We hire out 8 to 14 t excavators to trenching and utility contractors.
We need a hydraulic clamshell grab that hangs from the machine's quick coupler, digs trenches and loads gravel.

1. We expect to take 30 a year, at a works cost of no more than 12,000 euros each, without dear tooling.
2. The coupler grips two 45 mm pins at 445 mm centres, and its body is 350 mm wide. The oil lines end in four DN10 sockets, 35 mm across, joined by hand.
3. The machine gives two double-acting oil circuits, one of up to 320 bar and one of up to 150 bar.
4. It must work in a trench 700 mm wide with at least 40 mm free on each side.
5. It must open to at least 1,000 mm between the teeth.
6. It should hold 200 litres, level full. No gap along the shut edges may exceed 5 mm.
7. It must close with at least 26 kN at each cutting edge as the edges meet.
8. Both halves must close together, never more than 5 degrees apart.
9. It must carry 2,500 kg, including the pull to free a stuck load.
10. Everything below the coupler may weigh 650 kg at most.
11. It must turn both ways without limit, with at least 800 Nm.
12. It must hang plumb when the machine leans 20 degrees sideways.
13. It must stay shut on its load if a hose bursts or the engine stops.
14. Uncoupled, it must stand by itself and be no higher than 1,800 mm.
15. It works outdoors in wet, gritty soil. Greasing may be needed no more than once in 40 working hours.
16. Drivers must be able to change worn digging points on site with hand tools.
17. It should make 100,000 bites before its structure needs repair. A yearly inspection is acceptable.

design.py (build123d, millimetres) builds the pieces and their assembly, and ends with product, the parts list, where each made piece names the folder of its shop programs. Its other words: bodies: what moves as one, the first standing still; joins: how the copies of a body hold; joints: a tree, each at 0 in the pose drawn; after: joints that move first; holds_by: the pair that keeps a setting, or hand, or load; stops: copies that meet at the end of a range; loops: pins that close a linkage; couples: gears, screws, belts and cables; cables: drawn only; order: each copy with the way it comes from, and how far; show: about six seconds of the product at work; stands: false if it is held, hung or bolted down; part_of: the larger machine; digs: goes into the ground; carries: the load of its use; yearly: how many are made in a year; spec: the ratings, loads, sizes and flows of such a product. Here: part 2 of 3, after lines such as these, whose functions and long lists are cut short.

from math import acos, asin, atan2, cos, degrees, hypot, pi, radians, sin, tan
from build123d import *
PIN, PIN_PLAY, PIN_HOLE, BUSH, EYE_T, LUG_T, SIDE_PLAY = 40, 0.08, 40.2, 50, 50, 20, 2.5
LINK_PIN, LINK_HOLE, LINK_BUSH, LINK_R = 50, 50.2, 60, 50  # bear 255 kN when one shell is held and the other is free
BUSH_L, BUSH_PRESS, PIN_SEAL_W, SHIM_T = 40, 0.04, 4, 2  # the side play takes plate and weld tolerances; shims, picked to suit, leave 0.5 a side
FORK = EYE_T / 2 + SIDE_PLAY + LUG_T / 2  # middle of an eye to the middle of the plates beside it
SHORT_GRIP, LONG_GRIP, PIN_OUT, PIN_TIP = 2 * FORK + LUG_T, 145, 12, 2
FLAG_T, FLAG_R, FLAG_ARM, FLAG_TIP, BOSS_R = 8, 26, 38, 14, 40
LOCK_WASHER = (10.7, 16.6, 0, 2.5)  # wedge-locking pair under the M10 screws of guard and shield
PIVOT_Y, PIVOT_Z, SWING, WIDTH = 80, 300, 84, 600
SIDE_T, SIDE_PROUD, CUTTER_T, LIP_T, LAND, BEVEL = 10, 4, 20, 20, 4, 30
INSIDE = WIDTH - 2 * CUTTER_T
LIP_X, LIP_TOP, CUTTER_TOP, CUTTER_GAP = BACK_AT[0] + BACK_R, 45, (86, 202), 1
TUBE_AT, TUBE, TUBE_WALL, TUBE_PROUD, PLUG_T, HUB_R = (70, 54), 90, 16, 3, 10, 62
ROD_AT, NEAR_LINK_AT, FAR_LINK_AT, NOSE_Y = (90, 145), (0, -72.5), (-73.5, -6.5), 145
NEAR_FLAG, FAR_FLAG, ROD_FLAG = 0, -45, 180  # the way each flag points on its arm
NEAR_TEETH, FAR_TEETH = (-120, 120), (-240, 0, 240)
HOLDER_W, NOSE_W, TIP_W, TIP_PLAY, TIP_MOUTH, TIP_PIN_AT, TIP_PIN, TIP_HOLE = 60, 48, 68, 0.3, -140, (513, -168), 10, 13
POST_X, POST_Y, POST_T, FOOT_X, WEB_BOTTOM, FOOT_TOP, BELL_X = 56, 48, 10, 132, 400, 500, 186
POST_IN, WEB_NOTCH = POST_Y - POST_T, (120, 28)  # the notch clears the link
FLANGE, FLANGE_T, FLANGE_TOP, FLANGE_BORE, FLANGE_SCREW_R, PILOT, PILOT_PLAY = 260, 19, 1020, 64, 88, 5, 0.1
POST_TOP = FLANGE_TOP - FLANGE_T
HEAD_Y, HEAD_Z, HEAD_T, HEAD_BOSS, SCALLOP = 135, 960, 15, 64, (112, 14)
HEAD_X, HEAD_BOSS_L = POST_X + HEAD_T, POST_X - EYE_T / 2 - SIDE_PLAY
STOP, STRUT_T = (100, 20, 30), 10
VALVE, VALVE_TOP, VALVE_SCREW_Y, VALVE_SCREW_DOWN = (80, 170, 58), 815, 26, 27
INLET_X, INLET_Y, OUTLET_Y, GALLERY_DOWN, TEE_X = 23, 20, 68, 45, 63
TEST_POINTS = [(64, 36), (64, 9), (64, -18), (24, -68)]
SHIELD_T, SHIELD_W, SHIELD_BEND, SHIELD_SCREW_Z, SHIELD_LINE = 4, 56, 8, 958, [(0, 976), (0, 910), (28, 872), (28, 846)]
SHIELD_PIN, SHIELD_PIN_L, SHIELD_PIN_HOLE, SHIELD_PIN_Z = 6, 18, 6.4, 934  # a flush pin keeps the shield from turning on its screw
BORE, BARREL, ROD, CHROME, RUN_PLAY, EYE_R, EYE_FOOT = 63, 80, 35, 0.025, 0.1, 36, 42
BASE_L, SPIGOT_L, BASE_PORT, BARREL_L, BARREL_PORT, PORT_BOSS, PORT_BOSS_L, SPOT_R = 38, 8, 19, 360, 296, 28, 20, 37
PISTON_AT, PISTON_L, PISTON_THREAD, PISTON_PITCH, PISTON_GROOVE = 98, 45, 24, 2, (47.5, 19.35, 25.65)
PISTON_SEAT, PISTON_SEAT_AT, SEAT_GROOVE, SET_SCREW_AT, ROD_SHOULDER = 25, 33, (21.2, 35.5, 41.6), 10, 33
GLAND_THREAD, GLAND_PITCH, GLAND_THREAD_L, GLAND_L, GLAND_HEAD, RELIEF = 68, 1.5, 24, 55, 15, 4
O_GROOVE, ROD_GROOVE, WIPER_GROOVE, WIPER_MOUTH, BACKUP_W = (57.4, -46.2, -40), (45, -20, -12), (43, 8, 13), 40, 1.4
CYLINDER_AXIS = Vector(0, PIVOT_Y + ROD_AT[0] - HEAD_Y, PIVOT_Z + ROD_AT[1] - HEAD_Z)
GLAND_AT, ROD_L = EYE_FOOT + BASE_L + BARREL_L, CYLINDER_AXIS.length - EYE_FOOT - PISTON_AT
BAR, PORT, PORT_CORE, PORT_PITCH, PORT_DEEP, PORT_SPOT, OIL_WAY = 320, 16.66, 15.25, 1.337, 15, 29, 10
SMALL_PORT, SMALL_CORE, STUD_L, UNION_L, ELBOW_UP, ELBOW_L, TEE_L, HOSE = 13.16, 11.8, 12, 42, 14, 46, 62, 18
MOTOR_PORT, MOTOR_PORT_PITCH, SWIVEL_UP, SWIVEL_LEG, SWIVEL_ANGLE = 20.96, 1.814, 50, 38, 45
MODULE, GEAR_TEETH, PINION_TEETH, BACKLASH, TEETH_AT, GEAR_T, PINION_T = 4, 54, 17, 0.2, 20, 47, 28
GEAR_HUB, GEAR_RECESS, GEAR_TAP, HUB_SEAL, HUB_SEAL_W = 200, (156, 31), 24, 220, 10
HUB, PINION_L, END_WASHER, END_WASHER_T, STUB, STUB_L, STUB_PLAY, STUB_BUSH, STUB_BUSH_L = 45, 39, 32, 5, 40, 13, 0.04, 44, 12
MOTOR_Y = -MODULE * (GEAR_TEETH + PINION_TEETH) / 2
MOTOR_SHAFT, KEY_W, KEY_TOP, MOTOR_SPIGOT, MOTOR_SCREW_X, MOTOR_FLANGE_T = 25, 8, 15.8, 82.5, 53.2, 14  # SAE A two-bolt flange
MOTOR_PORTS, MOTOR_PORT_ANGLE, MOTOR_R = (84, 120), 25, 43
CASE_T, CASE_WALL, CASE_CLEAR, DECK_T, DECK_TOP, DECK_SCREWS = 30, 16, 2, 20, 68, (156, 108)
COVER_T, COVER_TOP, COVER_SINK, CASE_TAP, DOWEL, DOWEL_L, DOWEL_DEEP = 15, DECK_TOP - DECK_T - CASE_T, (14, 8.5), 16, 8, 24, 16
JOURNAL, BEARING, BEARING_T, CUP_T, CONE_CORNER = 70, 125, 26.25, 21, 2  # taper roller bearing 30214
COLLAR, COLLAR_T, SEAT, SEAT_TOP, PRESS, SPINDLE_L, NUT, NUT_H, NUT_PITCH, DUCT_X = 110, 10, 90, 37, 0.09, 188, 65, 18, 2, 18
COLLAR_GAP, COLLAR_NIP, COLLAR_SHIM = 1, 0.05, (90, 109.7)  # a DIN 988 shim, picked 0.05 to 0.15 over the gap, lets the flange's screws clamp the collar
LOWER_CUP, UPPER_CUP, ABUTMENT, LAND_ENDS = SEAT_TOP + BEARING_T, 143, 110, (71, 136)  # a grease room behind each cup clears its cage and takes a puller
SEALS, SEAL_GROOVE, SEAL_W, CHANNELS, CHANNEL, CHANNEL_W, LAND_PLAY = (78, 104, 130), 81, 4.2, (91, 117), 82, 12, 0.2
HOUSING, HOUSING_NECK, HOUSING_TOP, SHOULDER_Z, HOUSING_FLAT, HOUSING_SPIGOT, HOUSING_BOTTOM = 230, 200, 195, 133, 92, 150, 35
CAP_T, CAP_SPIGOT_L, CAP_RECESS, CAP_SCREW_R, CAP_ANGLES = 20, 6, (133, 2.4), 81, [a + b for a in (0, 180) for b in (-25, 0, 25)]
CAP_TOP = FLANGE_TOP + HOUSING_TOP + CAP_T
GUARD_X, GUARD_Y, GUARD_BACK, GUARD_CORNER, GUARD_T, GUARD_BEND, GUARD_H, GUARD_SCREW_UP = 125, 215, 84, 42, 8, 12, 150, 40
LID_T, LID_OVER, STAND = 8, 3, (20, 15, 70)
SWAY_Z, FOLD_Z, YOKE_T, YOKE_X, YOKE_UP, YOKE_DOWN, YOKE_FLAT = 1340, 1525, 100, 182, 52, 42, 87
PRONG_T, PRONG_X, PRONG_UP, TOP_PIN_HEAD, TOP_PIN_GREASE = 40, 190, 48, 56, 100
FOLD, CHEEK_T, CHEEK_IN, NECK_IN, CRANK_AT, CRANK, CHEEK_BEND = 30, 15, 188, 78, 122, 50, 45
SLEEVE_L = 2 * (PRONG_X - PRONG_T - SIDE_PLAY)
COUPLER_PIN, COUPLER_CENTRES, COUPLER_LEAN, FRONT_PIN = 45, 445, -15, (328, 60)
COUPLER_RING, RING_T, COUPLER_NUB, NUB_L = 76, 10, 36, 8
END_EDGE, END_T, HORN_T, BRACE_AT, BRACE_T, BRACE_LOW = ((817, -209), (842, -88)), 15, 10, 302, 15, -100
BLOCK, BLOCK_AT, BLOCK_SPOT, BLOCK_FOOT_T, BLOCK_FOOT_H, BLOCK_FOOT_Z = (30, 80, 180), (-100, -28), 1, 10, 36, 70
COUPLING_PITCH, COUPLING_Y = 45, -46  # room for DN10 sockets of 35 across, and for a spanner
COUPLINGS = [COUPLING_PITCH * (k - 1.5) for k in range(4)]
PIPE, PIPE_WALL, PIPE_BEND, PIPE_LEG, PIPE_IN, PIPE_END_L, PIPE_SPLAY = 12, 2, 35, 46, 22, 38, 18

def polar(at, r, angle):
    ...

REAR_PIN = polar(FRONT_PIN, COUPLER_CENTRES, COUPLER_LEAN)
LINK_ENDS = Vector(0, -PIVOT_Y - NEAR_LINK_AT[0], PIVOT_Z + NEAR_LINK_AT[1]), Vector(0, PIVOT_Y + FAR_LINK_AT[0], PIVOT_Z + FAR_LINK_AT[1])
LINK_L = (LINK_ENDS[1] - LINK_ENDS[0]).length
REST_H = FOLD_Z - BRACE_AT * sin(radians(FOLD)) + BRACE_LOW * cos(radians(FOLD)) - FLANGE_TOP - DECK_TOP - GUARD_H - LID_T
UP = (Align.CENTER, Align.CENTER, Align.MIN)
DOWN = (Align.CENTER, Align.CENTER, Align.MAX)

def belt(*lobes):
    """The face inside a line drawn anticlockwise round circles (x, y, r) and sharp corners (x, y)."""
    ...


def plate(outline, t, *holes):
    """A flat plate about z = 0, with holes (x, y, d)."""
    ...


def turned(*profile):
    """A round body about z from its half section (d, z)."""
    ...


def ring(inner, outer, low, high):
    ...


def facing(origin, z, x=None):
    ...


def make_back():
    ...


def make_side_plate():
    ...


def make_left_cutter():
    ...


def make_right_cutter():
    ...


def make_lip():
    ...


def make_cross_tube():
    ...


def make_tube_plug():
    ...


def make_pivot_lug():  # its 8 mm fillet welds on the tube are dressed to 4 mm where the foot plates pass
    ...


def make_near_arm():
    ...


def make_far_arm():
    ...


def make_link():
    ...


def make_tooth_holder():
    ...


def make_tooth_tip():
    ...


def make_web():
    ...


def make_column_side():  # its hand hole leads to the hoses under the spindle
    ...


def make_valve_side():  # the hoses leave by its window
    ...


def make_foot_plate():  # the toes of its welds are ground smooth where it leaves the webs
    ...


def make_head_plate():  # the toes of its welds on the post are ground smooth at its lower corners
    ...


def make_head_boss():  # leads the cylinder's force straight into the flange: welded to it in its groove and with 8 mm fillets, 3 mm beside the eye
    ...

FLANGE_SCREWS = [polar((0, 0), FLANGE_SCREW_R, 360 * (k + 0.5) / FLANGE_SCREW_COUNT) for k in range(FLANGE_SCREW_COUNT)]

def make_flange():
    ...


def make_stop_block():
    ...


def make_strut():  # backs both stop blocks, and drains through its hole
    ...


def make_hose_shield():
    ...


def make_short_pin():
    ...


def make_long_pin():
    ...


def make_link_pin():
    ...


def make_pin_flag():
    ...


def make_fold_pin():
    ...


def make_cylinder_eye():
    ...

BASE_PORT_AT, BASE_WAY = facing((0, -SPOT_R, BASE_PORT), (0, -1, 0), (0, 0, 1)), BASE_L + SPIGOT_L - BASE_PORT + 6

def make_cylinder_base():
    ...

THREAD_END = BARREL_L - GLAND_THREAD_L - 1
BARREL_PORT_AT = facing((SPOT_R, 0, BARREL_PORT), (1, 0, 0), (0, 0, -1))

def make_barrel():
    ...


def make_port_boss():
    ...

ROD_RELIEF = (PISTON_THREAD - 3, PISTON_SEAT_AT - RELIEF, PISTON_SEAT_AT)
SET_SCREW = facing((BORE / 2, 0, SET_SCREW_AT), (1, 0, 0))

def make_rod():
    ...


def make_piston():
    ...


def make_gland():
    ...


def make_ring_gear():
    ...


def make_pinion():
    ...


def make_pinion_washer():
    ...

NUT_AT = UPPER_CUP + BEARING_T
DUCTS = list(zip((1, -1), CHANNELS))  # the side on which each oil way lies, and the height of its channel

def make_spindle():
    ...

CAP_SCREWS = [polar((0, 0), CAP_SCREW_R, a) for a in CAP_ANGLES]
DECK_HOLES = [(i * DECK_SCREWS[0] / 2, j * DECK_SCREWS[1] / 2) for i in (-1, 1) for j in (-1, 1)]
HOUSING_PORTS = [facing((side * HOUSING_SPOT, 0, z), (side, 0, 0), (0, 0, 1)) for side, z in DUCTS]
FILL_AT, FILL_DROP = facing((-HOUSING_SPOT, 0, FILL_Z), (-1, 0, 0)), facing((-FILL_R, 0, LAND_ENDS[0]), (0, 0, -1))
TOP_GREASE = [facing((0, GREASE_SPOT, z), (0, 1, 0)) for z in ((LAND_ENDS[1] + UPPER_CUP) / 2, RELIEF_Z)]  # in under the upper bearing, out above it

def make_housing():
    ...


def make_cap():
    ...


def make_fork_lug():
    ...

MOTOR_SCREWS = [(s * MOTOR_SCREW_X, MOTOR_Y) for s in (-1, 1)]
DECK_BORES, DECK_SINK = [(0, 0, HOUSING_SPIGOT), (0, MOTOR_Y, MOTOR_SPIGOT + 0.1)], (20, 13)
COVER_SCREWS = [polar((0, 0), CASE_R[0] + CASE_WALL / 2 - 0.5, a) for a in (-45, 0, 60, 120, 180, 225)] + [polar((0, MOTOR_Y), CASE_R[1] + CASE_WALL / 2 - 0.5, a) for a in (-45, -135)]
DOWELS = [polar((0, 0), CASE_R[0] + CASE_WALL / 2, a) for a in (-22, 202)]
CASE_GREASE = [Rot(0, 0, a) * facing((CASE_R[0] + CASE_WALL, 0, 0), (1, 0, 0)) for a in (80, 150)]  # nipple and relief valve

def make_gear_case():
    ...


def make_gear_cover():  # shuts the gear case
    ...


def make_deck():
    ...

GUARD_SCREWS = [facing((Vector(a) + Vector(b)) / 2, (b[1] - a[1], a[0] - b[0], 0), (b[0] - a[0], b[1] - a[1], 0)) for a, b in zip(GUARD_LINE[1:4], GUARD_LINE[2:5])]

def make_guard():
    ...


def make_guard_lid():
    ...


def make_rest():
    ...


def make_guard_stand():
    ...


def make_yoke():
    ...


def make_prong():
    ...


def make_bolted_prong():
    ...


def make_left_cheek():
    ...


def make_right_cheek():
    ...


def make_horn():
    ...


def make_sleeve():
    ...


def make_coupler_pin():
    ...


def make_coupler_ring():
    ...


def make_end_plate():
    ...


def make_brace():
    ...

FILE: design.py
def make_coupling_block():
    with BuildPart() as block:
        Box(*BLOCK)
        with Locations(*[facing((s * BLOCK[0] / 2, COUPLING_Y - BLOCK_AT[1], z), (s, 0, 0)) for z in COUPLINGS for s in (-1, 1)]):
            CounterBoreHole(PORT / 2, PORT_SPOT / 2, BLOCK_SPOT)  # sealing faces to ISO 1179
    return block.part

def make_block_foot():  # ends on the pin's front, clear of the coupler's seat and lock
    x, half = BLOCK_AT[0] + BLOCK[0] / 2, BLOCK_FOOT_H / 2
    return plate(belt((x, BLOCK_AT[1] + BLOCK[1] / 2 - 2), (x, -half), (-15, -half), (-15, half)), BLOCK_FOOT_T, (0, 0, COUPLER_PIN))


def make_return_pipe():
    with BuildPart() as pipe:
        with BuildLine() as path:
            Line((0, 0), (PIPE_LEG, 0))
            JernArc((PIPE_LEG, 0), (1, 0), PIPE_BEND, -180)
            Line((PIPE_LEG, -2 * PIPE_BEND), (0, -2 * PIPE_BEND))
        with BuildSketch(Plane.YZ):
            Circle(PIPE / 2)
            Circle(PIPE / 2 - PIPE_WALL, mode=Mode.SUBTRACT)
        sweep(path=path.line)
    return pipe.part


# ---- Bought parts

def hexagon(flats, high):
    with BuildPart() as part:
        with BuildSketch():
            RegularPolygon(flats / 2, 6, major_radius=False)
        extrude(amount=high)
    return part.part


def hex_screw(d, length):
    with BuildPart() as screw:
        add(hexagon(*{8: (13, 5.3), 10: (16, 6.4), 12: (18, 7.5)}[d]))
        Cylinder(d / 2, length, align=DOWN)
    return screw.part


def cap_screw(d, length):
    with BuildPart() as screw:
        Cylinder({8: 6.5, 10: 8, 12: 9}[d], d, align=UP)
        Cylinder(d / 2, length, align=DOWN)
        with Locations((0, 0, d / 2)):
            add(hexagon(d - 2, d), mode=Mode.SUBTRACT)
    return screw.part


def make_set_screw():  # its brass tip is left undrawn
    with BuildPart() as screw:
        Cylinder(3, 16, align=DOWN)
        with Locations((0, 0, -3.5)):
            add(hexagon(3, 3.5), mode=Mode.SUBTRACT)
    return screw.part


def make_cross_nut():
    with BuildPart() as nut:
        add(hexagon(18, 10.8))
        Cylinder(8.4, 14.4, align=UP)
        Hole(6)
    return nut.part


def bush(bore, outer):  # its grease grooves are left undrawn
    end = BUSH_L / 2
    return turned((bore, -end), (outer - 1, -end), (outer + BUSH_PRESS, 2 - end), (outer + BUSH_PRESS, end - 2), (outer - 1, end), (bore, end))


def make_relief_valve():  # its ball and spring are left undrawn
    with BuildPart() as valve:
        add(hexagon(11, 7))
        Cylinder(5, 5.5, align=DOWN)
    return valve.part


def make_dowel():
    with BuildPart() as dowel:
        Cylinder(DOWEL / 2, DOWEL_L, align=UP)
        chamfer(dowel.edges().filter_by(GeomType.CIRCLE), 0.8)
    return dowel.part


def make_grease_nipple():
    with BuildPart() as nipple:
        add(turned((0, -5.5), (10, -5.5), (10, 0), (5, 0), (5, 6), (6.5, 7), (6.5, 8), (3, 10.5), (0, 10.5)))
        add(hexagon(11, 3))
    return nipple.part


def spring_pin(d, length):
    with BuildPart() as pin:
        add(ring(0.6 * d, d, -length / 2, length / 2))
        Box(0.12 * d, d, length, align=(Align.CENTER, Align.MAX, Align.CENTER), mode=Mode.SUBTRACT)
    return pin.part


def seal(groove, runs_on):
    """A ring seal at its free size: it is squeezed by an eighth between its groove (d, low, high) and the face it runs on."""
    d, low, high = groove  # its lips are left undrawn
    crown, flank = runs_on + (runs_on - d) / 7, 0.3 * (high - low)
    return turned((d, low), (crown, low + flank), (crown, high - flank), (d, high))


def make_wiper():  # its lip stands out through the gland's mouth, and is drawn at its free size
    d, low, high = WIPER_GROOVE
    return turned((ROD + 1, low), (d, low), (d, high), (WIPER_MOUTH - 0.4, high), (ROD + 1, GLAND_HEAD + 1), (ROD - 1, GLAND_HEAD + 1), (ROD - 1, high - 1))


def make_bearing_cup():
    return turned((103.3, 0), (BEARING, 0), (BEARING, CUP_T), (115.3, CUP_T))


def make_bearing_cone():  # the rollers are drawn as one cone
    with BuildPart() as cone:
        add(turned((JOURNAL, 2.25), (92, 2.25), (92, 4), (105.5, 4), (114.6, 20), (96, 24), (96, BEARING_T), (JOURNAL, BEARING_T)))
        fillet(cone.edges().group_by(Axis.Z)[-1].sort_by(SortBy.RADIUS)[0], CONE_CORNER)
    return cone.part


def make_lock_nut():  # sets the bearings' play
    with BuildPart() as nut:
        add(ring(NUT, 85, 0, NUT_H))
        with PolarLocations(42.5, 4):
            Box(6, 7, NUT_H, align=UP, mode=Mode.SUBTRACT)
    return nut.part


MOTOR_PORTS_AT = [Rot(0, 0, MOTOR_PORT_ANGLE) * facing((MOTOR_R, 0, z), (1, 0, 0)) for z in MOTOR_PORTS]


def make_motor():
    with BuildPart() as motor:
        extrude(belt((0, 0, 45), (MOTOR_SCREW_X, 0, 13), (0, 0, 44.9), (-MOTOR_SCREW_X, 0, 13)), MOTOR_FLANGE_T, dir=(0, 0, 1))
        Cylinder(MOTOR_SPIGOT / 2, 8, align=DOWN)
        Cylinder(MOTOR_R, 143, align=UP)
        with Locations(Rot(0, 0, MOTOR_PORT_ANGLE) * Pos(MOTOR_R - 10, 0, sum(MOTOR_PORTS) / 2)):
            Box(20, 28, 68)
        with Locations(*MOTOR_PORTS_AT):
            Hole(MOTOR_PORT / 2, PORT_DEEP)
        with Locations((-MOTOR_SCREW_X, 0), (MOTOR_SCREW_X, 0)):
            Hole(6.75)
        add(turned((0, -8), (30.1, -8), (30.1, 20), (40.1, 20), (40.1, 40), (0, 40)), mode=Mode.SUBTRACT)
    return motor.part


def make_motor_shaft():
    end = TEETH_AT - DECK_TOP
    with BuildPart() as shaft:
        add(turned((0, end + 1), (MOTOR_SHAFT, end + 1), (MOTOR_SHAFT, end + PINION_L), (30, end + PINION_L), (30, 20.05), (40, 20.05), (40, 39.95), (0, 39.95)))
        with Locations((0, 0, end + 4)):
            Box(KEY_TOP - 0.3, KEY_W - 0.03, 32, align=(Align.MIN, Align.CENTER, Align.MIN))  # parallel key 8 x 7 x 32
        with Locations(facing((0, 0, end + 1), (0, 0, -1))):
            Hole(4, 18)
    return shaft.part


def fitting(*legs, stud=PORT, flats=22):
    """A stud with a crimped hose end along each leg (way, length)."""
    with BuildPart() as part:  # the stud, its sealing ring and the swivel nuts on it are drawn as one
        Cylinder(stud / 2, STUD_L, align=DOWN)
        add(hexagon(flats, ELBOW_UP + 11))
        for way, length in legs:
            with Locations(facing((0, 0, ELBOW_UP), way)):
                add(turned((0, 0), (15, 0), (15, 15), (21, 15), (21, 24), (17, 24), (17, 26), (22, 26), (22, length), (0, length)))
        for way, length in legs:
            with Locations(facing((0, 0, ELBOW_UP), way)):
                Cylinder(4, length, align=UP, mode=Mode.SUBTRACT)
        with Locations((0, 0, ELBOW_UP + 5)):
            Hole(4.5, 40)
    return part.part


def make_hose_end():
    return fitting(((0, 0, 1), UNION_L - ELBOW_UP))


def make_motor_hose_end():
    return fitting(((0, 0, 1), UNION_L - ELBOW_UP), stud=MOTOR_PORT, flats=27)


SWIVEL_WAY = Vector(sin(radians(SWIVEL_ANGLE)), 0, cos(radians(SWIVEL_ANGLE)))

def make_bent_hose_end():
    """A stud adapter, a swivel nut above it, and a tube that bends to the crimped ferrule."""
    tip = polar((0, SWIVEL_UP), SWIVEL_LEG, 90 - SWIVEL_ANGLE)
    with BuildPart() as end:
        with BuildLine(Plane.XZ) as path:
            FilletPolyline((0, -STUD_L), (0, SWIVEL_UP), tip, radius=20)
        add(turned((0, -STUD_L), (PORT, -STUD_L), (PORT, 0), (18, 0), (18, 30), (0, 30)))
        with Locations((0, 0, 0), (0, 0, 22)):
            add(hexagon(22, 14))
        with Locations(facing((tip[0], 0, tip[1]), SWIVEL_WAY)):
            Cylinder(11, 26, align=DOWN)
        for d, mode in ((14, Mode.ADD), (8.5, Mode.SUBTRACT)):
            with BuildSketch(Plane.XY.offset(-STUD_L)):
                Circle(d / 2)
            sweep(path=path.line, mode=mode)
    return end.part


def make_pipe_hose_end():
    with BuildPart() as end:
        add(turned((PIPE, 0), (PIPE, PIPE), (8, PIPE), (8, PIPE + PIPE_END_L), (22, PIPE + PIPE_END_L), (22, 26), (17, 26), (17, 0)))
        with BuildSketch():
            RegularPolygon(11, 6, major_radius=False)
            Circle(PIPE / 2, mode=Mode.SUBTRACT)
        extrude(amount=22)
    return end.part


def make_elbow():
    return fitting(((1, 0, 0), ELBOW_L))


def make_double_elbow():
    with BuildPart() as part:
        add(make_elbow())
        with Locations((ELBOW_L, 0, ELBOW_UP)):
            Box(24, 24, 24)
            Cylinder(11, ELBOW_L, align=DOWN)
            Cylinder(4, ELBOW_L, align=DOWN, mode=Mode.SUBTRACT)
            Cylinder(4, 30, rotation=(0, -90, 0), align=UP, mode=Mode.SUBTRACT)
    return part.part


def make_tee():
    return fitting(((0, 1, 0), TEE_L), ((0, -1, 0), TEE_L))


def make_pipe_union():
    with BuildPart() as union:
        add(turned((0, -STUD_L), (PORT, -STUD_L), (PORT, 0), (18, 0), (18, PIPE_IN), (0, PIPE_IN)))
        with Locations((0, 0, 0), (0, 0, PIPE_IN - 2)):
            add(hexagon(22, 14))
        with Locations((0, 0, PIPE_IN + 12)):
            CounterBoreHole(4, PIPE / 2, 12)
    return union.part


def make_coupling():  # its poppet is left undrawn
    with BuildPart() as coupling:
        add(turned((0, -STUD_L), (PORT, -STUD_L), (PORT, 0), (20, 0), (20, 30), (28, 30), (28, 52), (22, 55), (22, 66), (26, 66), (26, 88), (20, 92), (0, 92)))
        add(hexagon(24, 16))
        Hole(4)
    return coupling.part


def make_test_point():
    with BuildPart() as point:
        add(turned((0, -10), (SMALL_PORT, -10), (SMALL_PORT, 0), (13, 0), (13, 14), (17, 14), (17, 31), (14, 33), (0, 33)))
        add(hexagon(17, 10))
    return point.part


def make_fill_plug():
    with BuildPart() as plug:
        add(turned((0, -STUD_L), (SMALL_PORT, -STUD_L), (SMALL_PORT, 0), (18, 0), (18, 3), (0, 3)))
        with Locations((0, 0, -4)):
            add(hexagon(6, 7), mode=Mode.SUBTRACT)
    return plug.part


INLETS = [Pos(-INLET_X, s * INLET_Y, 0) for s in (1, -1)]  # close, open
OUTLETS = [facing((0, s * OUTLET_Y, -GALLERY_DOWN + 8), (1, 0, 0)) for s in (-1, 1)]
TEST_PORTS = [facing((-x, y, -VALVE[2]), (0, 0, -1)) for x, y in TEST_POINTS]
VALVE_HOLES = [facing((10 - VALVE[0], s * VALVE_SCREW_Y, -VALVE_SCREW_DOWN), (-1, 0, 0)) for s in (-1, 1)]


def make_valve_block():
    """Origin at the middle of its upper rear edge."""
    with BuildPart() as block:  # the valves inside are left undrawn
        Box(*VALVE, align=(Align.MAX, Align.CENTER, Align.MAX))
        chamfer(block.edges().filter_by(Axis.Z), 2)
        with Locations(*INLETS, *OUTLETS, Pos(-TEE_X, 0, 0)):
            Hole(PORT / 2, STUD_L + 8)
        with Locations(*TEST_PORTS):
            Hole(SMALL_PORT / 2, STUD_L)
        with Locations(*[at * Pos(0, 0, 10) for at in VALVE_HOLES]):
            CounterBoreHole(5.5, 9, 10)
        for size, at in (((16, 2 * OUTLET_Y + 8, 10), (-INLET_X, 0, 6 - GALLERY_DOWN)), ((12, 12, 26), (-INLET_X, INLET_Y - 8, -25)),  # closing line
                         ((TEE_X - INLET_X + 9, 12, 10), (-(TEE_X + INLET_X) / 2, 8 - INLET_Y, -17)), ((9, INLET_Y - 4, 10), (-TEE_X, 4 - INLET_Y / 2, -17))):  # opening line
            with Locations(at):
                Box(*size, mode=Mode.SUBTRACT)
    return block.part


# ---- Places

BOTH, HALF_TURN = (-1, 1), Rot(0, 0, 180)
ACROSS, ALONG = Location(Plane.YZ), Location(Plane.XZ)
FAR = Pos(0, PIVOT_Y, PIVOT_Z) * ACROSS
NEAR = HALF_TURN * FAR
SHELLS = NEAR, FAR
TEETH = [NEAR * Pos(0, 0, w) for w in NEAR_TEETH] + [FAR * Pos(0, 0, w) for w in FAR_TEETH]
CYLINDERS = [turn * facing((0, HEAD_Y, HEAD_Z), CYLINDER_AXIS, (1, 0, 0)) for turn in (HALF_TURN, Pos())]
EYES = [c * facing((0, 0, z), (1, 0, 0), (0, 0, way)) for c in CYLINDERS for z, way in ((0, 1), (CYLINDER_AXIS.length, -1))]
GLANDS, PISTONS = ([c * Pos(0, 0, z) for c in CYLINDERS] for z in (GLAND_AT, PISTON_AT))
BOSSES = [c * Pos(0, 0, EYE_FOOT + BASE_L) * BARREL_PORT_AT for c in CYLINDERS]
LINK = facing(LINK_ENDS[0], (1, 0, 0), LINK_ENDS[1] - LINK_ENDS[0])
LUGS = [s * Pos(0, 0, w * FOOT_X) for s in SHELLS for w in BOTH]
VALVE_AT, ROTATOR = Pos(-POST_X, 0, VALVE_TOP), Pos(0, 0, FLANGE_TOP)
DECK, SPINDLE = ROTATOR * Pos(0, 0, DECK_TOP), ROTATOR * Rot(0, 0, 90)
MOTOR, PINION = DECK * Pos(0, MOTOR_Y), ROTATOR * Pos(0, MOTOR_Y, TEETH_AT) * Rot(0, 0, 90)
BEARINGS = [ROTATOR * facing((0, 0, LOWER_CUP), (0, 0, -1)), ROTATOR * Pos(0, 0, UPPER_CUP)]
CASE, COVER = ROTATOR * Pos(0, 0, COVER_TOP + CASE_T / 2), ROTATOR * Pos(0, 0, COVER_TOP)
SHIELD_SEAT, GUARD_SEATS = facing((-HEAD_X - SHIELD_T, 0, SHIELD_SCREW_Z), (-1, 0, 0)), [DECK * Pos(0, 0, GUARD_SCREW_UP) * at * Pos(0, 0, GUARD_T / 2) for at in GUARD_SCREWS]
ON_WASHER = Pos(0, 0, LOCK_WASHER[3])
YOKE = Pos(0, 0, SWAY_Z) * ALONG
ADAPTER = facing((0, 0, FOLD_Z), (-1, 0, 0), (0, -cos(radians(FOLD)), -sin(radians(FOLD))))
COUPLER = ADAPTER * Pos(*REAR_PIN) * Rot(0, 0, COUPLER_LEAN)
END_WAY = Vector(END_EDGE[1]) - Vector(END_EDGE[0])
BLOCK_PORTS = [[COUPLER * facing((BLOCK_AT[0] + s * (BLOCK[0] / 2 - BLOCK_SPOT), COUPLING_Y, z), (s, 0, 0), (0, -1, 0)) for z in COUPLINGS] for s in BOTH]
PIPES = [COUPLER * Pos(BLOCK_AT[0] + BLOCK[0] / 2 - BLOCK_SPOT + PIPE_IN, COUPLING_Y, z) * Rot(s * PIPE_SPLAY, 0, 0) for s, z in zip(BOTH, COUPLINGS[::3])]
SHORT_PINS = [facing((w * (FOOT_X + SHORT_GRIP / 2), s * PIVOT_Y, PIVOT_Z), (w, 0, 0), (0, 0, -1)) for s in BOTH for w in BOTH] + \
             [shell * Pos(*ROD_AT, SHORT_GRIP / 2) * Rot(0, 0, ROD_FLAG) for shell in SHELLS]
LINK_PINS = [shell * Pos(*at, SHORT_GRIP / 2) * Rot(0, 0, flag) for shell, at, flag in ((NEAR, NEAR_LINK_AT, NEAR_FLAG), (FAR, FAR_LINK_AT, FAR_FLAG))]
LONG_PINS = [facing((-HEAD_X, s * HEAD_Y, HEAD_Z), (-1, 0, 0), (0, -s, 0)) for s in BOTH] + [facing((0, LONG_GRIP / 2, SWAY_Z), (0, 1, 0), (0, 0, -1))]
FLAG_PINS = SHORT_PINS + LINK_PINS + LONG_PINS
LINK_SEATS = [(LINK, EYE_T), (LINK * Pos(LINK_L, 0), EYE_T)]
SEATS = [(at, EYE_T) for at in LUGS + EYES] + [(YOKE, YOKE_T), (ADAPTER, SLEEVE_L)]  # bores of the pins' bushes, and their lengths
BUSHES = LUGS + EYES + [at * Pos(0, 0, w * (length - EYE_T) / 2) for at, length in SEATS[-2:] for w in BOTH]
FOLD_PIN = facing((-PRONG_X, 0, FOLD_Z), (-1, 0, 0), (0, 0, 1))
PRONGS = [Pos(w * (PRONG_X - PRONG_T / 2), 0, FOLD_Z) * ACROSS for w in BOTH]
ELBOWS = [c * Pos(0, 0, EYE_FOOT) * BASE_PORT_AT for c in CYLINDERS] + [b * Pos(0, 0, PORT_BOSS_L) for b in BOSSES] + [ROTATOR * p for p in HOUSING_PORTS]
HOSE_ENDS = [VALVE_AT * p for p in OUTLETS] + [SPINDLE * facing((s * DUCT_X, 0, -PILOT), (0, 0, -1)) for s, z in DUCTS]
MOTOR_ENDS, PIPE_ENDS = [MOTOR * p for p in MOTOR_PORTS_AT], [p * facing((PIPE, -2 * PIPE_BEND, 0), (-1, 0, 0)) for p in PIPES]
TEE, BENT_ENDS = VALVE_AT * Pos(-TEE_X, 0, 0), [VALVE_AT * p for p in INLETS]
GREASE_IN, GREASE_OUT = zip([ROTATOR * p for p in TOP_GREASE], [CASE * p for p in CASE_GREASE])


def copies(piece, places):
    return [place * piece for place in places]


def ends(seats):
    return [at * facing((0, 0, w * length / 2), (0, 0, w)) for at, length in seats for w in BOTH]


if __name__ == "__main__":
    assembly = Compound(children=[
        *copies(make_back(), SHELLS),  # Back
        *copies(make_side_plate(), [s * Pos(0, 0, w * (INSIDE + SIDE_T) / 2) for s in SHELLS for w in BOTH]),  # Side plate
        *copies(make_left_cutter(), [s * Pos(0, 0, (INSIDE + CUTTER_T) / 2) for s in SHELLS]),  # Left cutter
        *copies(make_right_cutter(), [s * Pos(0, 0, -(INSIDE + CUTTER_T) / 2) for s in SHELLS]),  # Right cutter
        *copies(make_lip(), [s * facing((LIP_X + LIP_T / 2, 0, 0), (1, 0, 0), (0, 0, -1)) for s in SHELLS]),  # Lip
        *copies(make_cross_tube(), [s * Pos(*TUBE_AT) for s in SHELLS]),  # Cross tube
        *copies(make_tube_plug(), [s * Pos(*TUBE_AT, w * (WIDTH - PLUG_T) / 2) for s in SHELLS for w in BOTH]),  # Tube plug
        *copies(make_pivot_lug(), LUGS),  # Pivot lug
        *copies(make_near_arm(), [NEAR * Pos(0, 0, w * FORK) for w in BOTH]),  # Near arm
        *copies(make_far_arm(), [FAR * Pos(0, 0, w * FORK) for w in BOTH]),  # Far arm
        *copies(make_tooth_holder(), TEETH),  # Tooth holder
        *copies(make_tooth_tip(), TEETH),  # Tooth tip
        *copies(spring_pin(TIP_PIN, 65), [t * Pos(*TIP_PIN_AT) for t in TEETH]),  # Tooth pin
        LINK * make_link(),  # Link-1
        *copies(make_web(), [Pos(0, s * (POST_IN + POST_T / 2)) * ALONG for s in BOTH]),  # Web
        ALONG * make_column_side(),  # Column side-1
        HALF_TURN * ALONG * make_valve_side(),  # Valve side-1
        *copies(make_foot_plate(), [Pos(w * FOOT_X + s * FORK, 0) * ACROSS for w in BOTH for s in BOTH]),  # Foot plate
        *copies(make_head_plate(), [Pos(w * (POST_X + HEAD_T / 2), 0) * ACROSS for w in BOTH]),  # Head plate
        *copies(make_head_boss(), [facing((w * (POST_X - HEAD_BOSS_L / 2), s * HEAD_Y, HEAD_Z), (s, 0, 0), (0, s, 0)) for w in BOTH for s in BOTH]),  # Head boss
        Pos(0, 0, FLANGE_TOP - FLANGE_T / 2) * make_flange(),  # Flange-1
        *copies(make_stop_block(), [Pos(0, s * (POST_Y + STOP[1] / 2), PIVOT_Z + NOSE_Y) for s in BOTH] + [Pos(0, 0, CAP_TOP + STOP[2] / 2)]),  # Stop block
        Pos(0, 0, PIVOT_Z + NOSE_Y) * make_strut(),  # Strut-1
        Pos(-HEAD_X - SHIELD_T / 2, 0) * HALF_TURN * ALONG * make_hose_shield(),  # Hose shield-1
        SHIELD_SEAT * ON_WASHER * hex_screw(10, 16),  # Shield screw-1
        Pos(SHIELD_PIN_L / 2 - HEAD_X - SHIELD_T, 0, SHIELD_PIN_Z) * ACROSS * spring_pin(SHIELD_PIN, SHIELD_PIN_L),  # Shield pin-1
        *copies(make_cylinder_eye(), EYES),  # Cylinder eye
        *copies(make_cylinder_base(), [c * Pos(0, 0, EYE_FOOT) for c in CYLINDERS]),  # Cylinder base
        *copies(make_barrel(), [c * Pos(0, 0, EYE_FOOT + BASE_L) for c in CYLINDERS]),  # Barrel
        *copies(make_port_boss(), BOSSES),  # Port boss
        *copies(make_rod(), PISTONS),  # Rod
        *copies(make_piston(), PISTONS),  # Piston
        *copies(make_gland(), GLANDS),  # Gland
        *copies(seal(PISTON_GROOVE, BORE), PISTONS),  # Piston seal
        *copies(Torus(11.75, 1.25), [p * Pos(0, 0, sum(SEAT_GROOVE[1:]) / 2) for p in PISTONS]),  # Piston O-ring
        *copies(ring(SEAT_GROOVE[0], PISTON_SEAT, 0, BACKUP_W), [p * Pos(0, 0, z) for p in PISTONS for z in (SEAT_GROOVE[1], SEAT_GROOVE[2] - BACKUP_W)]),  # Piston back-up ring
        *copies(make_set_screw(), [p * SET_SCREW * Pos(0, 0, (PISTON_THREAD - BORE) / 2 + 16) for p in PISTONS]),  # Set screw
        *copies(seal(ROD_GROOVE, ROD), GLANDS),  # Rod seal
        *copies(make_wiper(), GLANDS),  # Wiper
        *copies(Torus(30.25, 1.75), [g * Pos(0, 0, (sum(O_GROOVE[1:]) - BACKUP_W) / 2) for g in GLANDS]),  # Gland O-ring
        *copies(ring(O_GROOVE[0], BORE, O_GROOVE[2] - BACKUP_W, O_GROOVE[2]), GLANDS),  # Gland back-up ring
        ROTATOR * make_ring_gear(),  # Ring gear-1
        SPINDLE * make_spindle(),  # Spindle-1
        ROTATOR * Pos(0, 0, -PILOT - COLLAR_GAP - COLLAR_NIP / 2) * ring(*COLLAR_SHIM, 0, COLLAR_GAP + COLLAR_NIP),  # Collar shim-1
        ROTATOR * make_housing(),  # Housing-1
        *copies(make_bearing_cup(), BEARINGS),  # Bearing cup
        *copies(make_bearing_cone(), BEARINGS),  # Bearing cone
        ROTATOR * Pos(0, 0, NUT_AT) * make_lock_nut(),  # Lock nut-1
        *copies(seal((SEAL_GROOVE, -SEAL_W / 2, SEAL_W / 2), JOURNAL), [ROTATOR * Pos(0, 0, z) for z in SEALS]),  # Rotary seal
        ROTATOR * FILL_AT * make_fill_plug(),  # Fill plug-1
        DECK * Pos(0, 0, -DECK_T / 2) * make_deck(),  # Deck-1

        CASE * make_gear_case(),  # Gear case-1
        COVER * Pos(0, 0, -COVER_T / 2) * make_gear_cover(),  # Gear cover-1
        COVER * seal((HUB_SEAL, -HUB_SEAL_W, 0), GEAR_HUB),  # Hub seal-1
        COVER * Pos(0, MOTOR_Y) * ring(STUB, STUB_BUSH, -STUB_BUSH_L, 0),  # Pinion bush-1
        *copies(make_dowel(), [COVER * Pos(*p, -DOWEL_L / 2) for p in DOWELS]),  # Dowel
        *copies(cap_screw(8, 20), [COVER * facing((*p, COVER_SINK[1] - COVER_T), (0, 0, -1)) for p in COVER_SCREWS]),  # Cover screw
        *copies(make_relief_valve(), GREASE_OUT),  # Relief valve
        MOTOR * make_motor(),  # Motor-1
        MOTOR * Rot(0, 0, 90) * make_motor_shaft(),  # Motor shaft-1
        PINION * make_pinion(),  # Pinion-1
        PINION * Pos(0, 0, -END_WASHER_T / 2) * make_pinion_washer(),  # Pinion washer-1
        PINION * facing((0, 0, -END_WASHER_T), (0, 0, -1)) * hex_screw(8, 20),  # Pinion screw-1
        DECK * make_guard(),  # Guard-1
        DECK * Pos(0, 0, GUARD_H + LID_T / 2) * make_guard_lid(),  # Guard lid-1
        DECK * Pos(0, 0, GUARD_H + LID_T + REST_H / 2) * make_rest(),  # Rest-1
        *copies(make_guard_stand(), [DECK * at * Pos(0, 0, -(GUARD_T + STAND[1]) / 2) * Rot(-90, 0, 0) for at in GUARD_SCREWS]),  # Guard stand
        Pos(0, 0, CAP_TOP - CAP_T / 2) * make_cap(),  # Cap-1
        ROTATOR * Pos(0, 0, HOUSING_TOP - CAP_RECESS[1] / 2) * Torus(BEARING / 2 + 1.5, 1.5),  # Cap O-ring-1
        *copies(make_fork_lug(), [YOKE * Pos(0, 0, w * (LONG_GRIP - LUG_T) / 2) for w in BOTH]),  # Fork lug
        YOKE * make_yoke(),  # Yoke-1
        PRONGS[0] * make_prong(),  # Prong-1
        PRONGS[1] * make_bolted_prong(),  # Bolted prong-1
        ADAPTER * make_left_cheek(),  # Left cheek-1
        ADAPTER * make_right_cheek(),  # Right cheek-1
        *copies(make_horn(), [ADAPTER * Pos(0, 0, w * (CHEEK_IN + CHEEK_T - HORN_T / 2)) for w in BOTH]),  # Horn
        ADAPTER * make_sleeve(),  # Sleeve-1
        *copies(make_coupler_pin(), [ADAPTER * Pos(*p) for p in (FRONT_PIN, REAR_PIN)]),  # Coupler pin
        *copies(make_coupler_ring(), [ADAPTER * Pos(*p, w * (CHEEK_IN + CHEEK_T + RING_T / 2)) for w in BOTH for p in (FRONT_PIN, REAR_PIN)]),  # Coupler ring
        ADAPTER * facing(END_EDGE[0] + END_WAY / 2, (END_WAY.Y, -END_WAY.X, 0), (0, 0, 1)) * Pos(0, 0, -END_T / 2) * make_end_plate(),  # End plate-1
        ADAPTER * facing((BRACE_AT - BRACE_T / 2, 0, 0), (1, 0, 0), (0, 0, -1)) * make_brace(),  # Brace-1
        COUPLER * Pos(*BLOCK_AT) * make_coupling_block(),  # Coupling block-1
        *copies(make_block_foot(), [COUPLER * Pos(0, 0, w * BLOCK_FOOT_Z) for w in BOTH]),  # Block foot
        *copies(make_coupling(), BLOCK_PORTS[0]),  # Coupling
        *copies(make_pipe_union(), BLOCK_PORTS[1][::3]),  # Pipe union
        *copies(make_return_pipe(), PIPES),  # Return pipe
        *copies(make_short_pin(), SHORT_PINS),  # Short pin
        *copies(make_link_pin(), LINK_PINS),  # Link pin
        *copies(make_long_pin(), LONG_PINS),  # Long pin
        *copies(make_pin_flag(), [p * Pos(0, 0, FLAG_T / 2) for p in FLAG_PINS]),  # Pin flag
        *copies(hex_screw(10, 20), [p * Pos(FLAG_ARM, 0, FLAG_T) for p in FLAG_PINS]),  # Flag screw
        FOLD_PIN * make_fold_pin(),  # Fold pin-1
        PRONGS[1] * facing((-YOKE_T / 2, 0, 0), (-1, 0, 0)) * hex_screw(12, 120),  # Cross bolt-1
        PRONGS[1] * facing((YOKE_T / 2, 0, 0), (1, 0, 0)) * make_cross_nut(),  # Cross nut-1
        *copies(make_grease_nipple(), [p * Pos(0, 0, PIN_OUT) for p in FLAG_PINS + [FOLD_PIN]] + list(GREASE_IN)),  # Grease nipple
        *copies(bush(PIN, BUSH), BUSHES),  # Bush
        *copies(bush(LINK_PIN, LINK_BUSH), [at for at, length in LINK_SEATS]),  # Link bush
        *copies(seal((BUSH, -PIN_SEAL_W - 0.5, -0.5), PIN), ends(SEATS)),  # Pin seal
        *copies(seal((LINK_BUSH, -PIN_SEAL_W - 0.5, -0.5), LINK_PIN), ends(LINK_SEATS)),  # Link seal
        *copies(ring(PIN + 0.5, PIN + 30, 0, SHIM_T), ends(SEATS)),  # Pin shim
        *copies(ring(LINK_PIN + 0.5, LINK_PIN + 30, 0, SHIM_T), ends(LINK_SEATS)),  # Link shim
        *copies(cap_screw(12, 45), [facing((*p, POST_TOP), (0, 0, -1)) for p in FLANGE_SCREWS] + [Pos(*p, CAP_TOP) for p in CAP_SCREWS]),  # Rotator screw
        *copies(cap_screw(12, 30), [DECK * Pos(*p, MOTOR_FLANGE_T) for p in MOTOR_SCREWS]),  # Motor screw
        *copies(cap_screw(12, 30), [DECK * facing((*p, DECK_SINK[1] - DECK_T), (0, 0, -1)) for p in DECK_HOLES]),  # Deck screw
        *copies(hex_screw(10, 20), [at * ON_WASHER for at in GUARD_SEATS]),  # Guard screw
        *copies(ring(*LOCK_WASHER), GUARD_SEATS + [SHIELD_SEAT]),  # Lock washer
        VALVE_AT * make_valve_block(),  # Valve block-1
        *copies(cap_screw(10, 80), [VALVE_AT * at for at in VALVE_HOLES]),  # Valve screw
        *copies(make_test_point(), [VALVE_AT * at for at in TEST_PORTS]),  # Test point
        TEE * make_tee(),  # Tee-1
        *copies(make_elbow(), ELBOWS),  # Elbow
        *copies(make_double_elbow(), BLOCK_PORTS[1][1:3]),  # Double elbow
        *copies(make_hose_end(), HOSE_ENDS),  # Hose end
        *copies(make_bent_hose_end(), BENT_ENDS),  # Bent hose end
        *copies(make_motor_hose_end(), MOTOR_ENDS),  # Motor hose end
        *copies(make_pipe_hose_end(), PIPE_ENDS),  # Pipe hose end
    ])


# ---- The product

def n(piece, *numbers):
    return [f"{piece}-{k}" for k in numbers or (1,)]


def point(place, x=0, y=0, z=0):
    return list((place * Pos(x, y, z)).position)


def way(place, x=0, y=0, z=0):
    return list(Vector(point(place, x, y, z)) - place.position)


def put(names, direction=(0, 0, 1), travel=60):
    return {"put": [names] if isinstance(names, str) else names, "from": list(direction), "travel": travel}


def group(name, first, *steps):
    return {"group": name, "steps": [{"put": [first]}, *steps]}


def joined(kind, ones, others):
    return [[a, b, kind] for a in ones for b in others]


def thread(male, d, pitch, start, end, x=0, y=0):
    return {"male": male, "d": d, "pitch": pitch, "from": [x, y, start], "to": [x, y, end]}


def socket(place, d=PORT, pitch=PORT_PITCH, deep=STUD_L):
    return {"male": False, "d": d, "pitch": pitch, "from": point(place), "to": point(place, z=-deep)}


def bought(name, grams, *threads, material="zinc steel", finish=None):
    return {"bought": name, "material": material, "finish": finish or material, "grams": grams, **({"threads": list(threads)} if threads else {})}


GREY, FLAKE, S355, WEAR, ALLOY = "#6a6f6b paint", "zinc flake", "structural steel S355", "wear steel 450 HB", "alloy steel 42CrMo4"
MADE = {
    (S355, GREY): "Back, Side plate, Cross tube, Tube plug, Pivot lug, Near arm, Far arm, Link, Web, Column side, Valve side, Foot plate, Head plate, Head boss, Flange, Stop block, Strut, Hose shield, "
                  "Cylinder eye, Cylinder base, Barrel, Port boss, Deck, Gear case, Gear cover, Guard stand, Cap, Fork lug, Yoke, Prong, Bolted prong, "
                  "Horn, Sleeve, Coupler ring, End plate, Brace, Coupling block, Block foot, Pin flag, Housing",
    ("mild steel S235", GREY): "Guard, Guard lid, Rest",
    ("structural steel S690", GREY): "Left cheek, Right cheek",
    (WEAR, GREY): "Left cutter, Right cutter, Lip, Tooth holder",
    (ALLOY, GREY): "Tooth tip, Coupler pin",
    (ALLOY, "ground steel"): "Short pin, Link pin, Long pin, Spindle, Ring gear, Pinion",
    (S355, "zinc steel"): "Pinion washer",
    (ALLOY, "zinc steel"): "Fold pin",
    (ALLOY, "chrome"): "Rod",
    ("ductile iron", "cast iron"): "Piston, Gland",
    ("stainless steel 316", "stainless steel"): "Return pipe",
}
STUD = thread(True, PORT, PORT_PITCH, 0, -STUD_L)
pieces = {name: {"folder": name.lower().replace(" ", "_"), "material": material, "finish": finish} for (material, finish), names in MADE.items() for name in names.split(", ")}
pieces["Rod"]["threads"] = [thread(True, PISTON_THREAD, PISTON_PITCH, 0, ROD_RELIEF[1])]
pieces["Piston"]["threads"] = [thread(False, PISTON_THREAD, PISTON_PITCH, 0, PISTON_SEAT_AT - 1)]
pieces["Barrel"]["threads"] = [thread(False, GLAND_THREAD, GLAND_PITCH, BARREL_L, THREAD_END)]
pieces["Gland"]["threads"] = [thread(True, GLAND_THREAD, GLAND_PITCH, -GLAND_THREAD_L, -RELIEF)]
MOTOR_NAME, BEARING_NAME = "orbital hydraulic motor 160 cm3, 330 Nm at 150 bar, cross-port relief at 150 bar, SAE A flange, keyed shaft 25", "taper roller bearing 30214, 70 x 125 x 26.25"
pieces |= {
    "Bush": bought("hardened steel bush 40 x 50 x 40, 58 HRC, with grease grooves", 215, material="hardened steel", finish="ground steel"),
    "Link bush": bought("hardened steel bush 50 x 60 x 40, 58 HRC, with grease grooves", 265, material="hardened steel", finish="ground steel"),
    "Pin seal": bought("steel-cased pin wiper seal 40 x 50 x 4", 6, material="polyurethane rubber", finish="black rubber"),
    "Link seal": bought("steel-cased pin wiper seal 50 x 60 x 4", 8, material="polyurethane rubber", finish="black rubber"),
    "Pin shim": bought("excavator pin shim 40 x 70 x 2", 41, material="steel"),
    "Link shim": bought("excavator pin shim 50 x 80 x 2", 47, material="steel"),
    "Collar shim": bought("shim ring 90 x 110 x 1.1, steel, DIN 988", 27, material="steel"),
    "Pinion bush": bought("wrapped bronze bush 40 x 44 x 12", 27, material="bronze"),
    "Hub seal": bought("rotary shaft seal 200 x 220 x 10, type AS with dust lip", 110, material="rubber NBR", finish="black rubber"),
    "Relief valve": bought("grease relief valve M10x1, opens at 0.5 bar", 8, thread(True, 10, 1, 0, -5.5)),
    "Set screw": bought("brass-tipped grub screw M6 x 16", 2.5, thread(True, 6, 1, 0, -14.6), material="steel", finish="blackened steel"),
    "Tooth pin": bought("tooth lock pin 10 x 65, slotted spring pin", 25, material="spring steel"),
    "Shield pin": bought("slotted spring pin ISO 8752 6 x 18, stainless", 2.5, material="stainless spring steel 301", finish=GREY),
    "Lock washer": bought("wedge-locking washer pair M10, DIN 25201, 10.7 x 16.6 x 2.5", 2.3, material="hardened steel", finish=FLAKE),
    "Grease nipple": bought("cone grease nipple M10x1", 6, thread(True, 10, 1, 0, -5.5)),
    "Piston seal": bought("double-acting piston seal, groove 63 x 47.5 x 6.3, 400 bar", 10, material="rubber NBR", finish="black rubber"),
    "Rod seal": bought("compact rod seal, groove 35 x 45 x 8, 400 bar", 4, material="polyurethane rubber", finish="blue"),
    "Wiper": bought("rod wiper 35 x 43 x 5/8", 3, material="rubber NBR", finish="black rubber"),
    "Piston O-ring": {"bought": "ORING 21x2.5", "material": "rubber NBR"},
    "Gland O-ring": {"bought": "ORING 57x3.5", "material": "rubber NBR"},
    "Cap O-ring": {"bought": "ORING 125x3", "material": "rubber NBR"},
    "Piston back-up ring": bought("back-up ring 21.2 x 25 x 1.4, 90 Shore", 0.3, material="rubber NBR", finish="black rubber"),
    "Gland back-up ring": bought("back-up ring 57.4 x 63 x 1.4, 90 Shore", 1, material="rubber NBR", finish="black rubber"),
    "Rotary seal": bought("rotary union seal, groove 70 x 81 x 4.2, 350 bar", 7, material="rubber NBR", finish="black rubber"),
    "Bearing cup": bought(BEARING_NAME, 412, material="bearing steel 100Cr6", finish="ground steel"),
    "Bearing cone": bought(BEARING_NAME, 838, material="bearing steel 100Cr6", finish="ground steel"),
    "Lock nut": bought("self-locking slotted nut M65x2, 85 x 18", 320, thread(False, NUT, NUT_PITCH, 0, NUT_H), material="steel C45", finish="zinc steel"),
    "Fill plug": bought("screw plug DIN908 G1/4, steel, hexagon socket 6", 16, thread(True, SMALL_PORT, PORT_PITCH, -2, -STUD_L)),
    "Motor": bought(MOTOR_NAME, 5700, *[socket(at, MOTOR_PORT, MOTOR_PORT_PITCH) for at in MOTOR_PORTS_AT], material="cast iron", finish="black paint"),
    "Motor shaft": bought(MOTOR_NAME, 500, socket(facing((0, 0, TEETH_AT - DECK_TOP + 1), (0, 0, -1)), 8, 1.25, 18), material="steel"),
    "Valve block": bought("load-holding valve block with pilot-operated check valve and relief, 350 bar, 90 l/min", 5000, *map(socket, INLETS + OUTLETS + [Pos(-TEE_X, 0, 0)]),
                          *[socket(at, SMALL_PORT) for at in TEST_PORTS], material="steel", finish=GREY),
    "Test point": bought("capped pressure test point G 1/4, 630 bar", 65, thread(True, SMALL_PORT, PORT_PITCH, 0, -10)),
    "Hose end": bought("straight hose end DN10, G 3/8 stud, 330 bar", 110, STUD),
    "Bent hose end": bought("45 degree hose end DN10 with swivel nut, on a G 3/8 stud adapter, 330 bar", 170, STUD),
    "Motor hose end": bought("straight hose end DN10, G 1/2 stud, 330 bar", 140, thread(True, MOTOR_PORT, MOTOR_PORT_PITCH, 0, -STUD_L)),
    "Pipe hose end": bought("hose end DN10 with cutting ring union 12S, 330 bar", 120),
    "Elbow": bought("adjustable elbow hose end DN10, G 3/8 stud, 330 bar", 150, STUD),
    "Double elbow": bought("adjustable elbow with 90 degree hose end DN10, G 3/8 stud, 330 bar", 260, STUD),
    "Tee": bought("adjustable tee with two hose ends DN10, G 3/8 stud, 330 bar", 300, STUD),

    "Pipe union": bought("cutting ring union 12S, G 3/8 stud, 630 bar", 110, STUD),

    "Coupling": bought("quick coupling DN10, plug half, G 3/8 stud, 350 bar", 300, STUD, finish="dark grey paint"),
    **{name: {"bought": size} for name, size in (("Pinion screw", "ISO4017 M8x20"), ("Flag screw", "ISO4017 M10x20"), ("Guard screw", "ISO4017 M10x20"), ("Shield screw", "ISO4017 M10x16"),
       ("Cross bolt", "ISO4017 M12x120"), ("Cross nut", "ISO7040 M12"), ("Cover screw", "ISO4762 M8x20"), ("Dowel", "ISO2338 8x24"),
       ("Rotator screw", "ISO4762 M12x45"), ("Motor screw", "ISO4762 M12x30"), ("Deck screw", "ISO4762 M12x30"), ("Valve screw", "ISO4762 M10x80"))},
}
pieces["Flag screw"]["finish"] = pieces["Shield screw"]["finish"] = pieces["Valve screw"]["finish"] = GREY
pieces["Cross bolt"]["finish"] = pieces["Cross nut"]["finish"] = pieces["Guard screw"]["finish"] = FLAKE
pieces["Rotator screw"]["finish"] = pieces["Cover screw"]["finish"] = pieces["Motor screw"]["finish"] = f"black {FLAKE}"

PINS = n("Short pin", *range(1, 7)) + n("Link pin", 1, 2) + n("Long pin", 1, 2, 3)
X, Y, Z, LEFT, FRONT, BELOW = (1, 0, 0), (0, 1, 0), (0, 0, 1), (-1, 0, 0), (0, -1, 0), (0, 0, -1)


def pin_set(*numbers):
    return [name for k in numbers for name in (PINS[k - 1], f"Pin flag-{k}", f"Flag screw-{k}", f"Grease nipple-{k}")]


def pinned(*numbers):
    """Steps that weld a flag to its pin, push the pin home, lock it and give it its nipple."""
    steps = []
    for k in numbers:
        out = Vector(way(FLAG_PINS[k - 1], z=1))
        route = {"path": [list(out * 165), [0, 0, 400 if k < 7 else -180]]} if 5 <= k <= 8 else {"from": list(out), "travel": 300}  # rod and link pins go in from inside the shell
        steps += [group(f"pin {k}", PINS[k - 1], put(f"Pin flag-{k}", out, 20)), *[{"put": [name], **route} for name in (f"@pin {k}", f"Flag screw-{k}", f"Grease nipple-{k}")]]
    return steps


def seals_of(*seats, piece="Pin seal"):
    return n(piece, *[2 * k - end for k in seats for end in (1, 0)])


def shims_of(*seats):
    return seals_of(*seats, piece="Pin shim")


def sealed(*seats):
    """Steps that press a seal into each end of these bushed bores."""
    return [put(name, way(SEATS[k - 1][0], z=w), 15) for k in seats for name, w in zip(seals_of(k), BOTH)]


bodies, joins, order, joints, loops = {"housing": []}, [], [], [], []
for k, (side, shell, cylinder, teeth) in enumerate(zip(("near", "far"), SHELLS, CYLINDERS, ((1, 2), (3, 4, 5))), 1):
    pair = (2 * k - 1, 2 * k)
    back, lip, tube, cutters = n("Back", k), n("Lip", k), n("Cross tube", k), n("Right cutter", k) + n("Left cutter", k)
    sides, plugs, lugs, bushes, arms = n("Side plate", *pair), n("Tube plug", *pair), n("Pivot lug", *pair), n("Bush", *pair), n(f"{side.title()} arm", 1, 2)
    holders, tips, tip_pins = n("Tooth holder", *teeth), n("Tooth tip", *teeth), n("Tooth pin", *teeth)
    bodies[f"{side} shell"] = back + lip + tube + cutters + sides + plugs + lugs + bushes + seals_of(*pair) + shims_of(*pair) + arms + holders + tips + tip_pins + pin_set(4 + k, 6 + k)
    joins += joined("weld", tube, arms + lugs + cutters + plugs) + joined("weld", back, sides + cutters + lip) + joined("weld", lip, cutters) + joined("weld", holders, lip + back)
    joins += [[a, b, kind] for ones, others, kind in ((sides, cutters, "weld"), (bushes, lugs, "press"), (tip_pins, holders, "press")) for a, b in zip(ones, others)]
    outward = way(shell, x=1)
    order.append(group(f"{side} shell", *tube, *[put(two[w > 0], way(shell, z=w), 320) for two in (arms, lugs, cutters, plugs, sides) for w in BOTH],
                       put(back, outward, 350), put(lip, outward), put(holders, outward), *[put(bushes[w > 0], way(shell, z=w), 200) for w in BOTH], *sealed(*pair),
                       put(tips, BELOW, 90), *[put(pin, X, 70) for pin in tip_pins]))

    (base_eye, rod_eye), (base_bush, rod_bush) = n("Cylinder eye", *pair), n("Bush", 4 + pair[0], 4 + pair[1])
    base, barrel, boss, rod, piston, gland = (f"{name}-{k}" for name in ("Cylinder base", "Barrel", "Port boss", "Rod", "Piston", "Gland"))
    seals = [f"{name}-{k}" for name in ("Rod seal", "Wiper", "Gland O-ring", "Gland back-up ring")]
    backups = n("Piston back-up ring", *pair)
    bodies[f"{side} barrel"] = [base_eye, base_bush, base, barrel, boss, gland] + seals + seals_of(4 + pair[0]) + shims_of(4 + pair[0]) + n("Elbow", k, k + 2)
    bodies[f"{side} rod"] = [rod, rod_eye, rod_bush, piston, f"Piston seal-{k}", f"Piston O-ring-{k}", f"Set screw-{k}"] + backups + seals_of(4 + pair[1]) + shims_of(4 + pair[1])
    joins += joined("weld", [base], [base_eye, barrel]) + [[boss, barrel, "weld"], [rod_eye, rod, "weld"], [base_bush, base_eye, "press"], [rod_bush, rod_eye, "press"]]
    out, back_in = way(cylinder, z=1), way(cylinder, z=-1)
    order += [group(f"{side} gland", gland, put(seals[0], back_in), put(seals[1], out), put(seals[3], back_in), put(seals[2], back_in)), group(f"{side} piston", piston, put(f"Piston seal-{k}", back_in)),
              group(f"{side} rod", rod, put(rod_eye, out), put(rod_bush, X), *sealed(4 + pair[1]), put(f"@{side} gland", back_in, 380),
                    *[put(name, back_in) for name in (backups[1], f"Piston O-ring-{k}", backups[0])],
                    put(f"@{side} piston", back_in), put(f"Set screw-{k}", way(cylinder, x=1), 30)),
              group(f"{side} cylinder", barrel, put(boss, way(cylinder, x=1)), put(base, back_in), put(base_eye, back_in), put(base_bush, X), *sealed(4 + pair[0]), put(f"@{side} rod", out, 360),
                    put(f"Elbow-{k}", way(cylinder, y=-1)), put(f"Elbow-{k + 2}", way(cylinder, x=1)))]

    closing = way(shell, z=-1)
    joints += [{"name": f"{side} shell", "type": "hinge", "on": "column", "moves": f"{side} shell", "at": point(shell), "axis": closing, "range": [0, SWING], "holds_by": "load"},
               {"name": f"{side} barrel", "type": "hinge", "on": "column", "moves": f"{side} barrel", "at": point(cylinder), "axis": X},
               {"name": f"{side} rod", "type": "slide", "on": f"{side} barrel", "moves": f"{side} rod", "at": point(cylinder, z=GLAND_AT), "axis": out}]
    loops.append({"between": [f"{side} rod", f"{side} shell"], "at": point(shell, *ROD_AT), "axis": X})
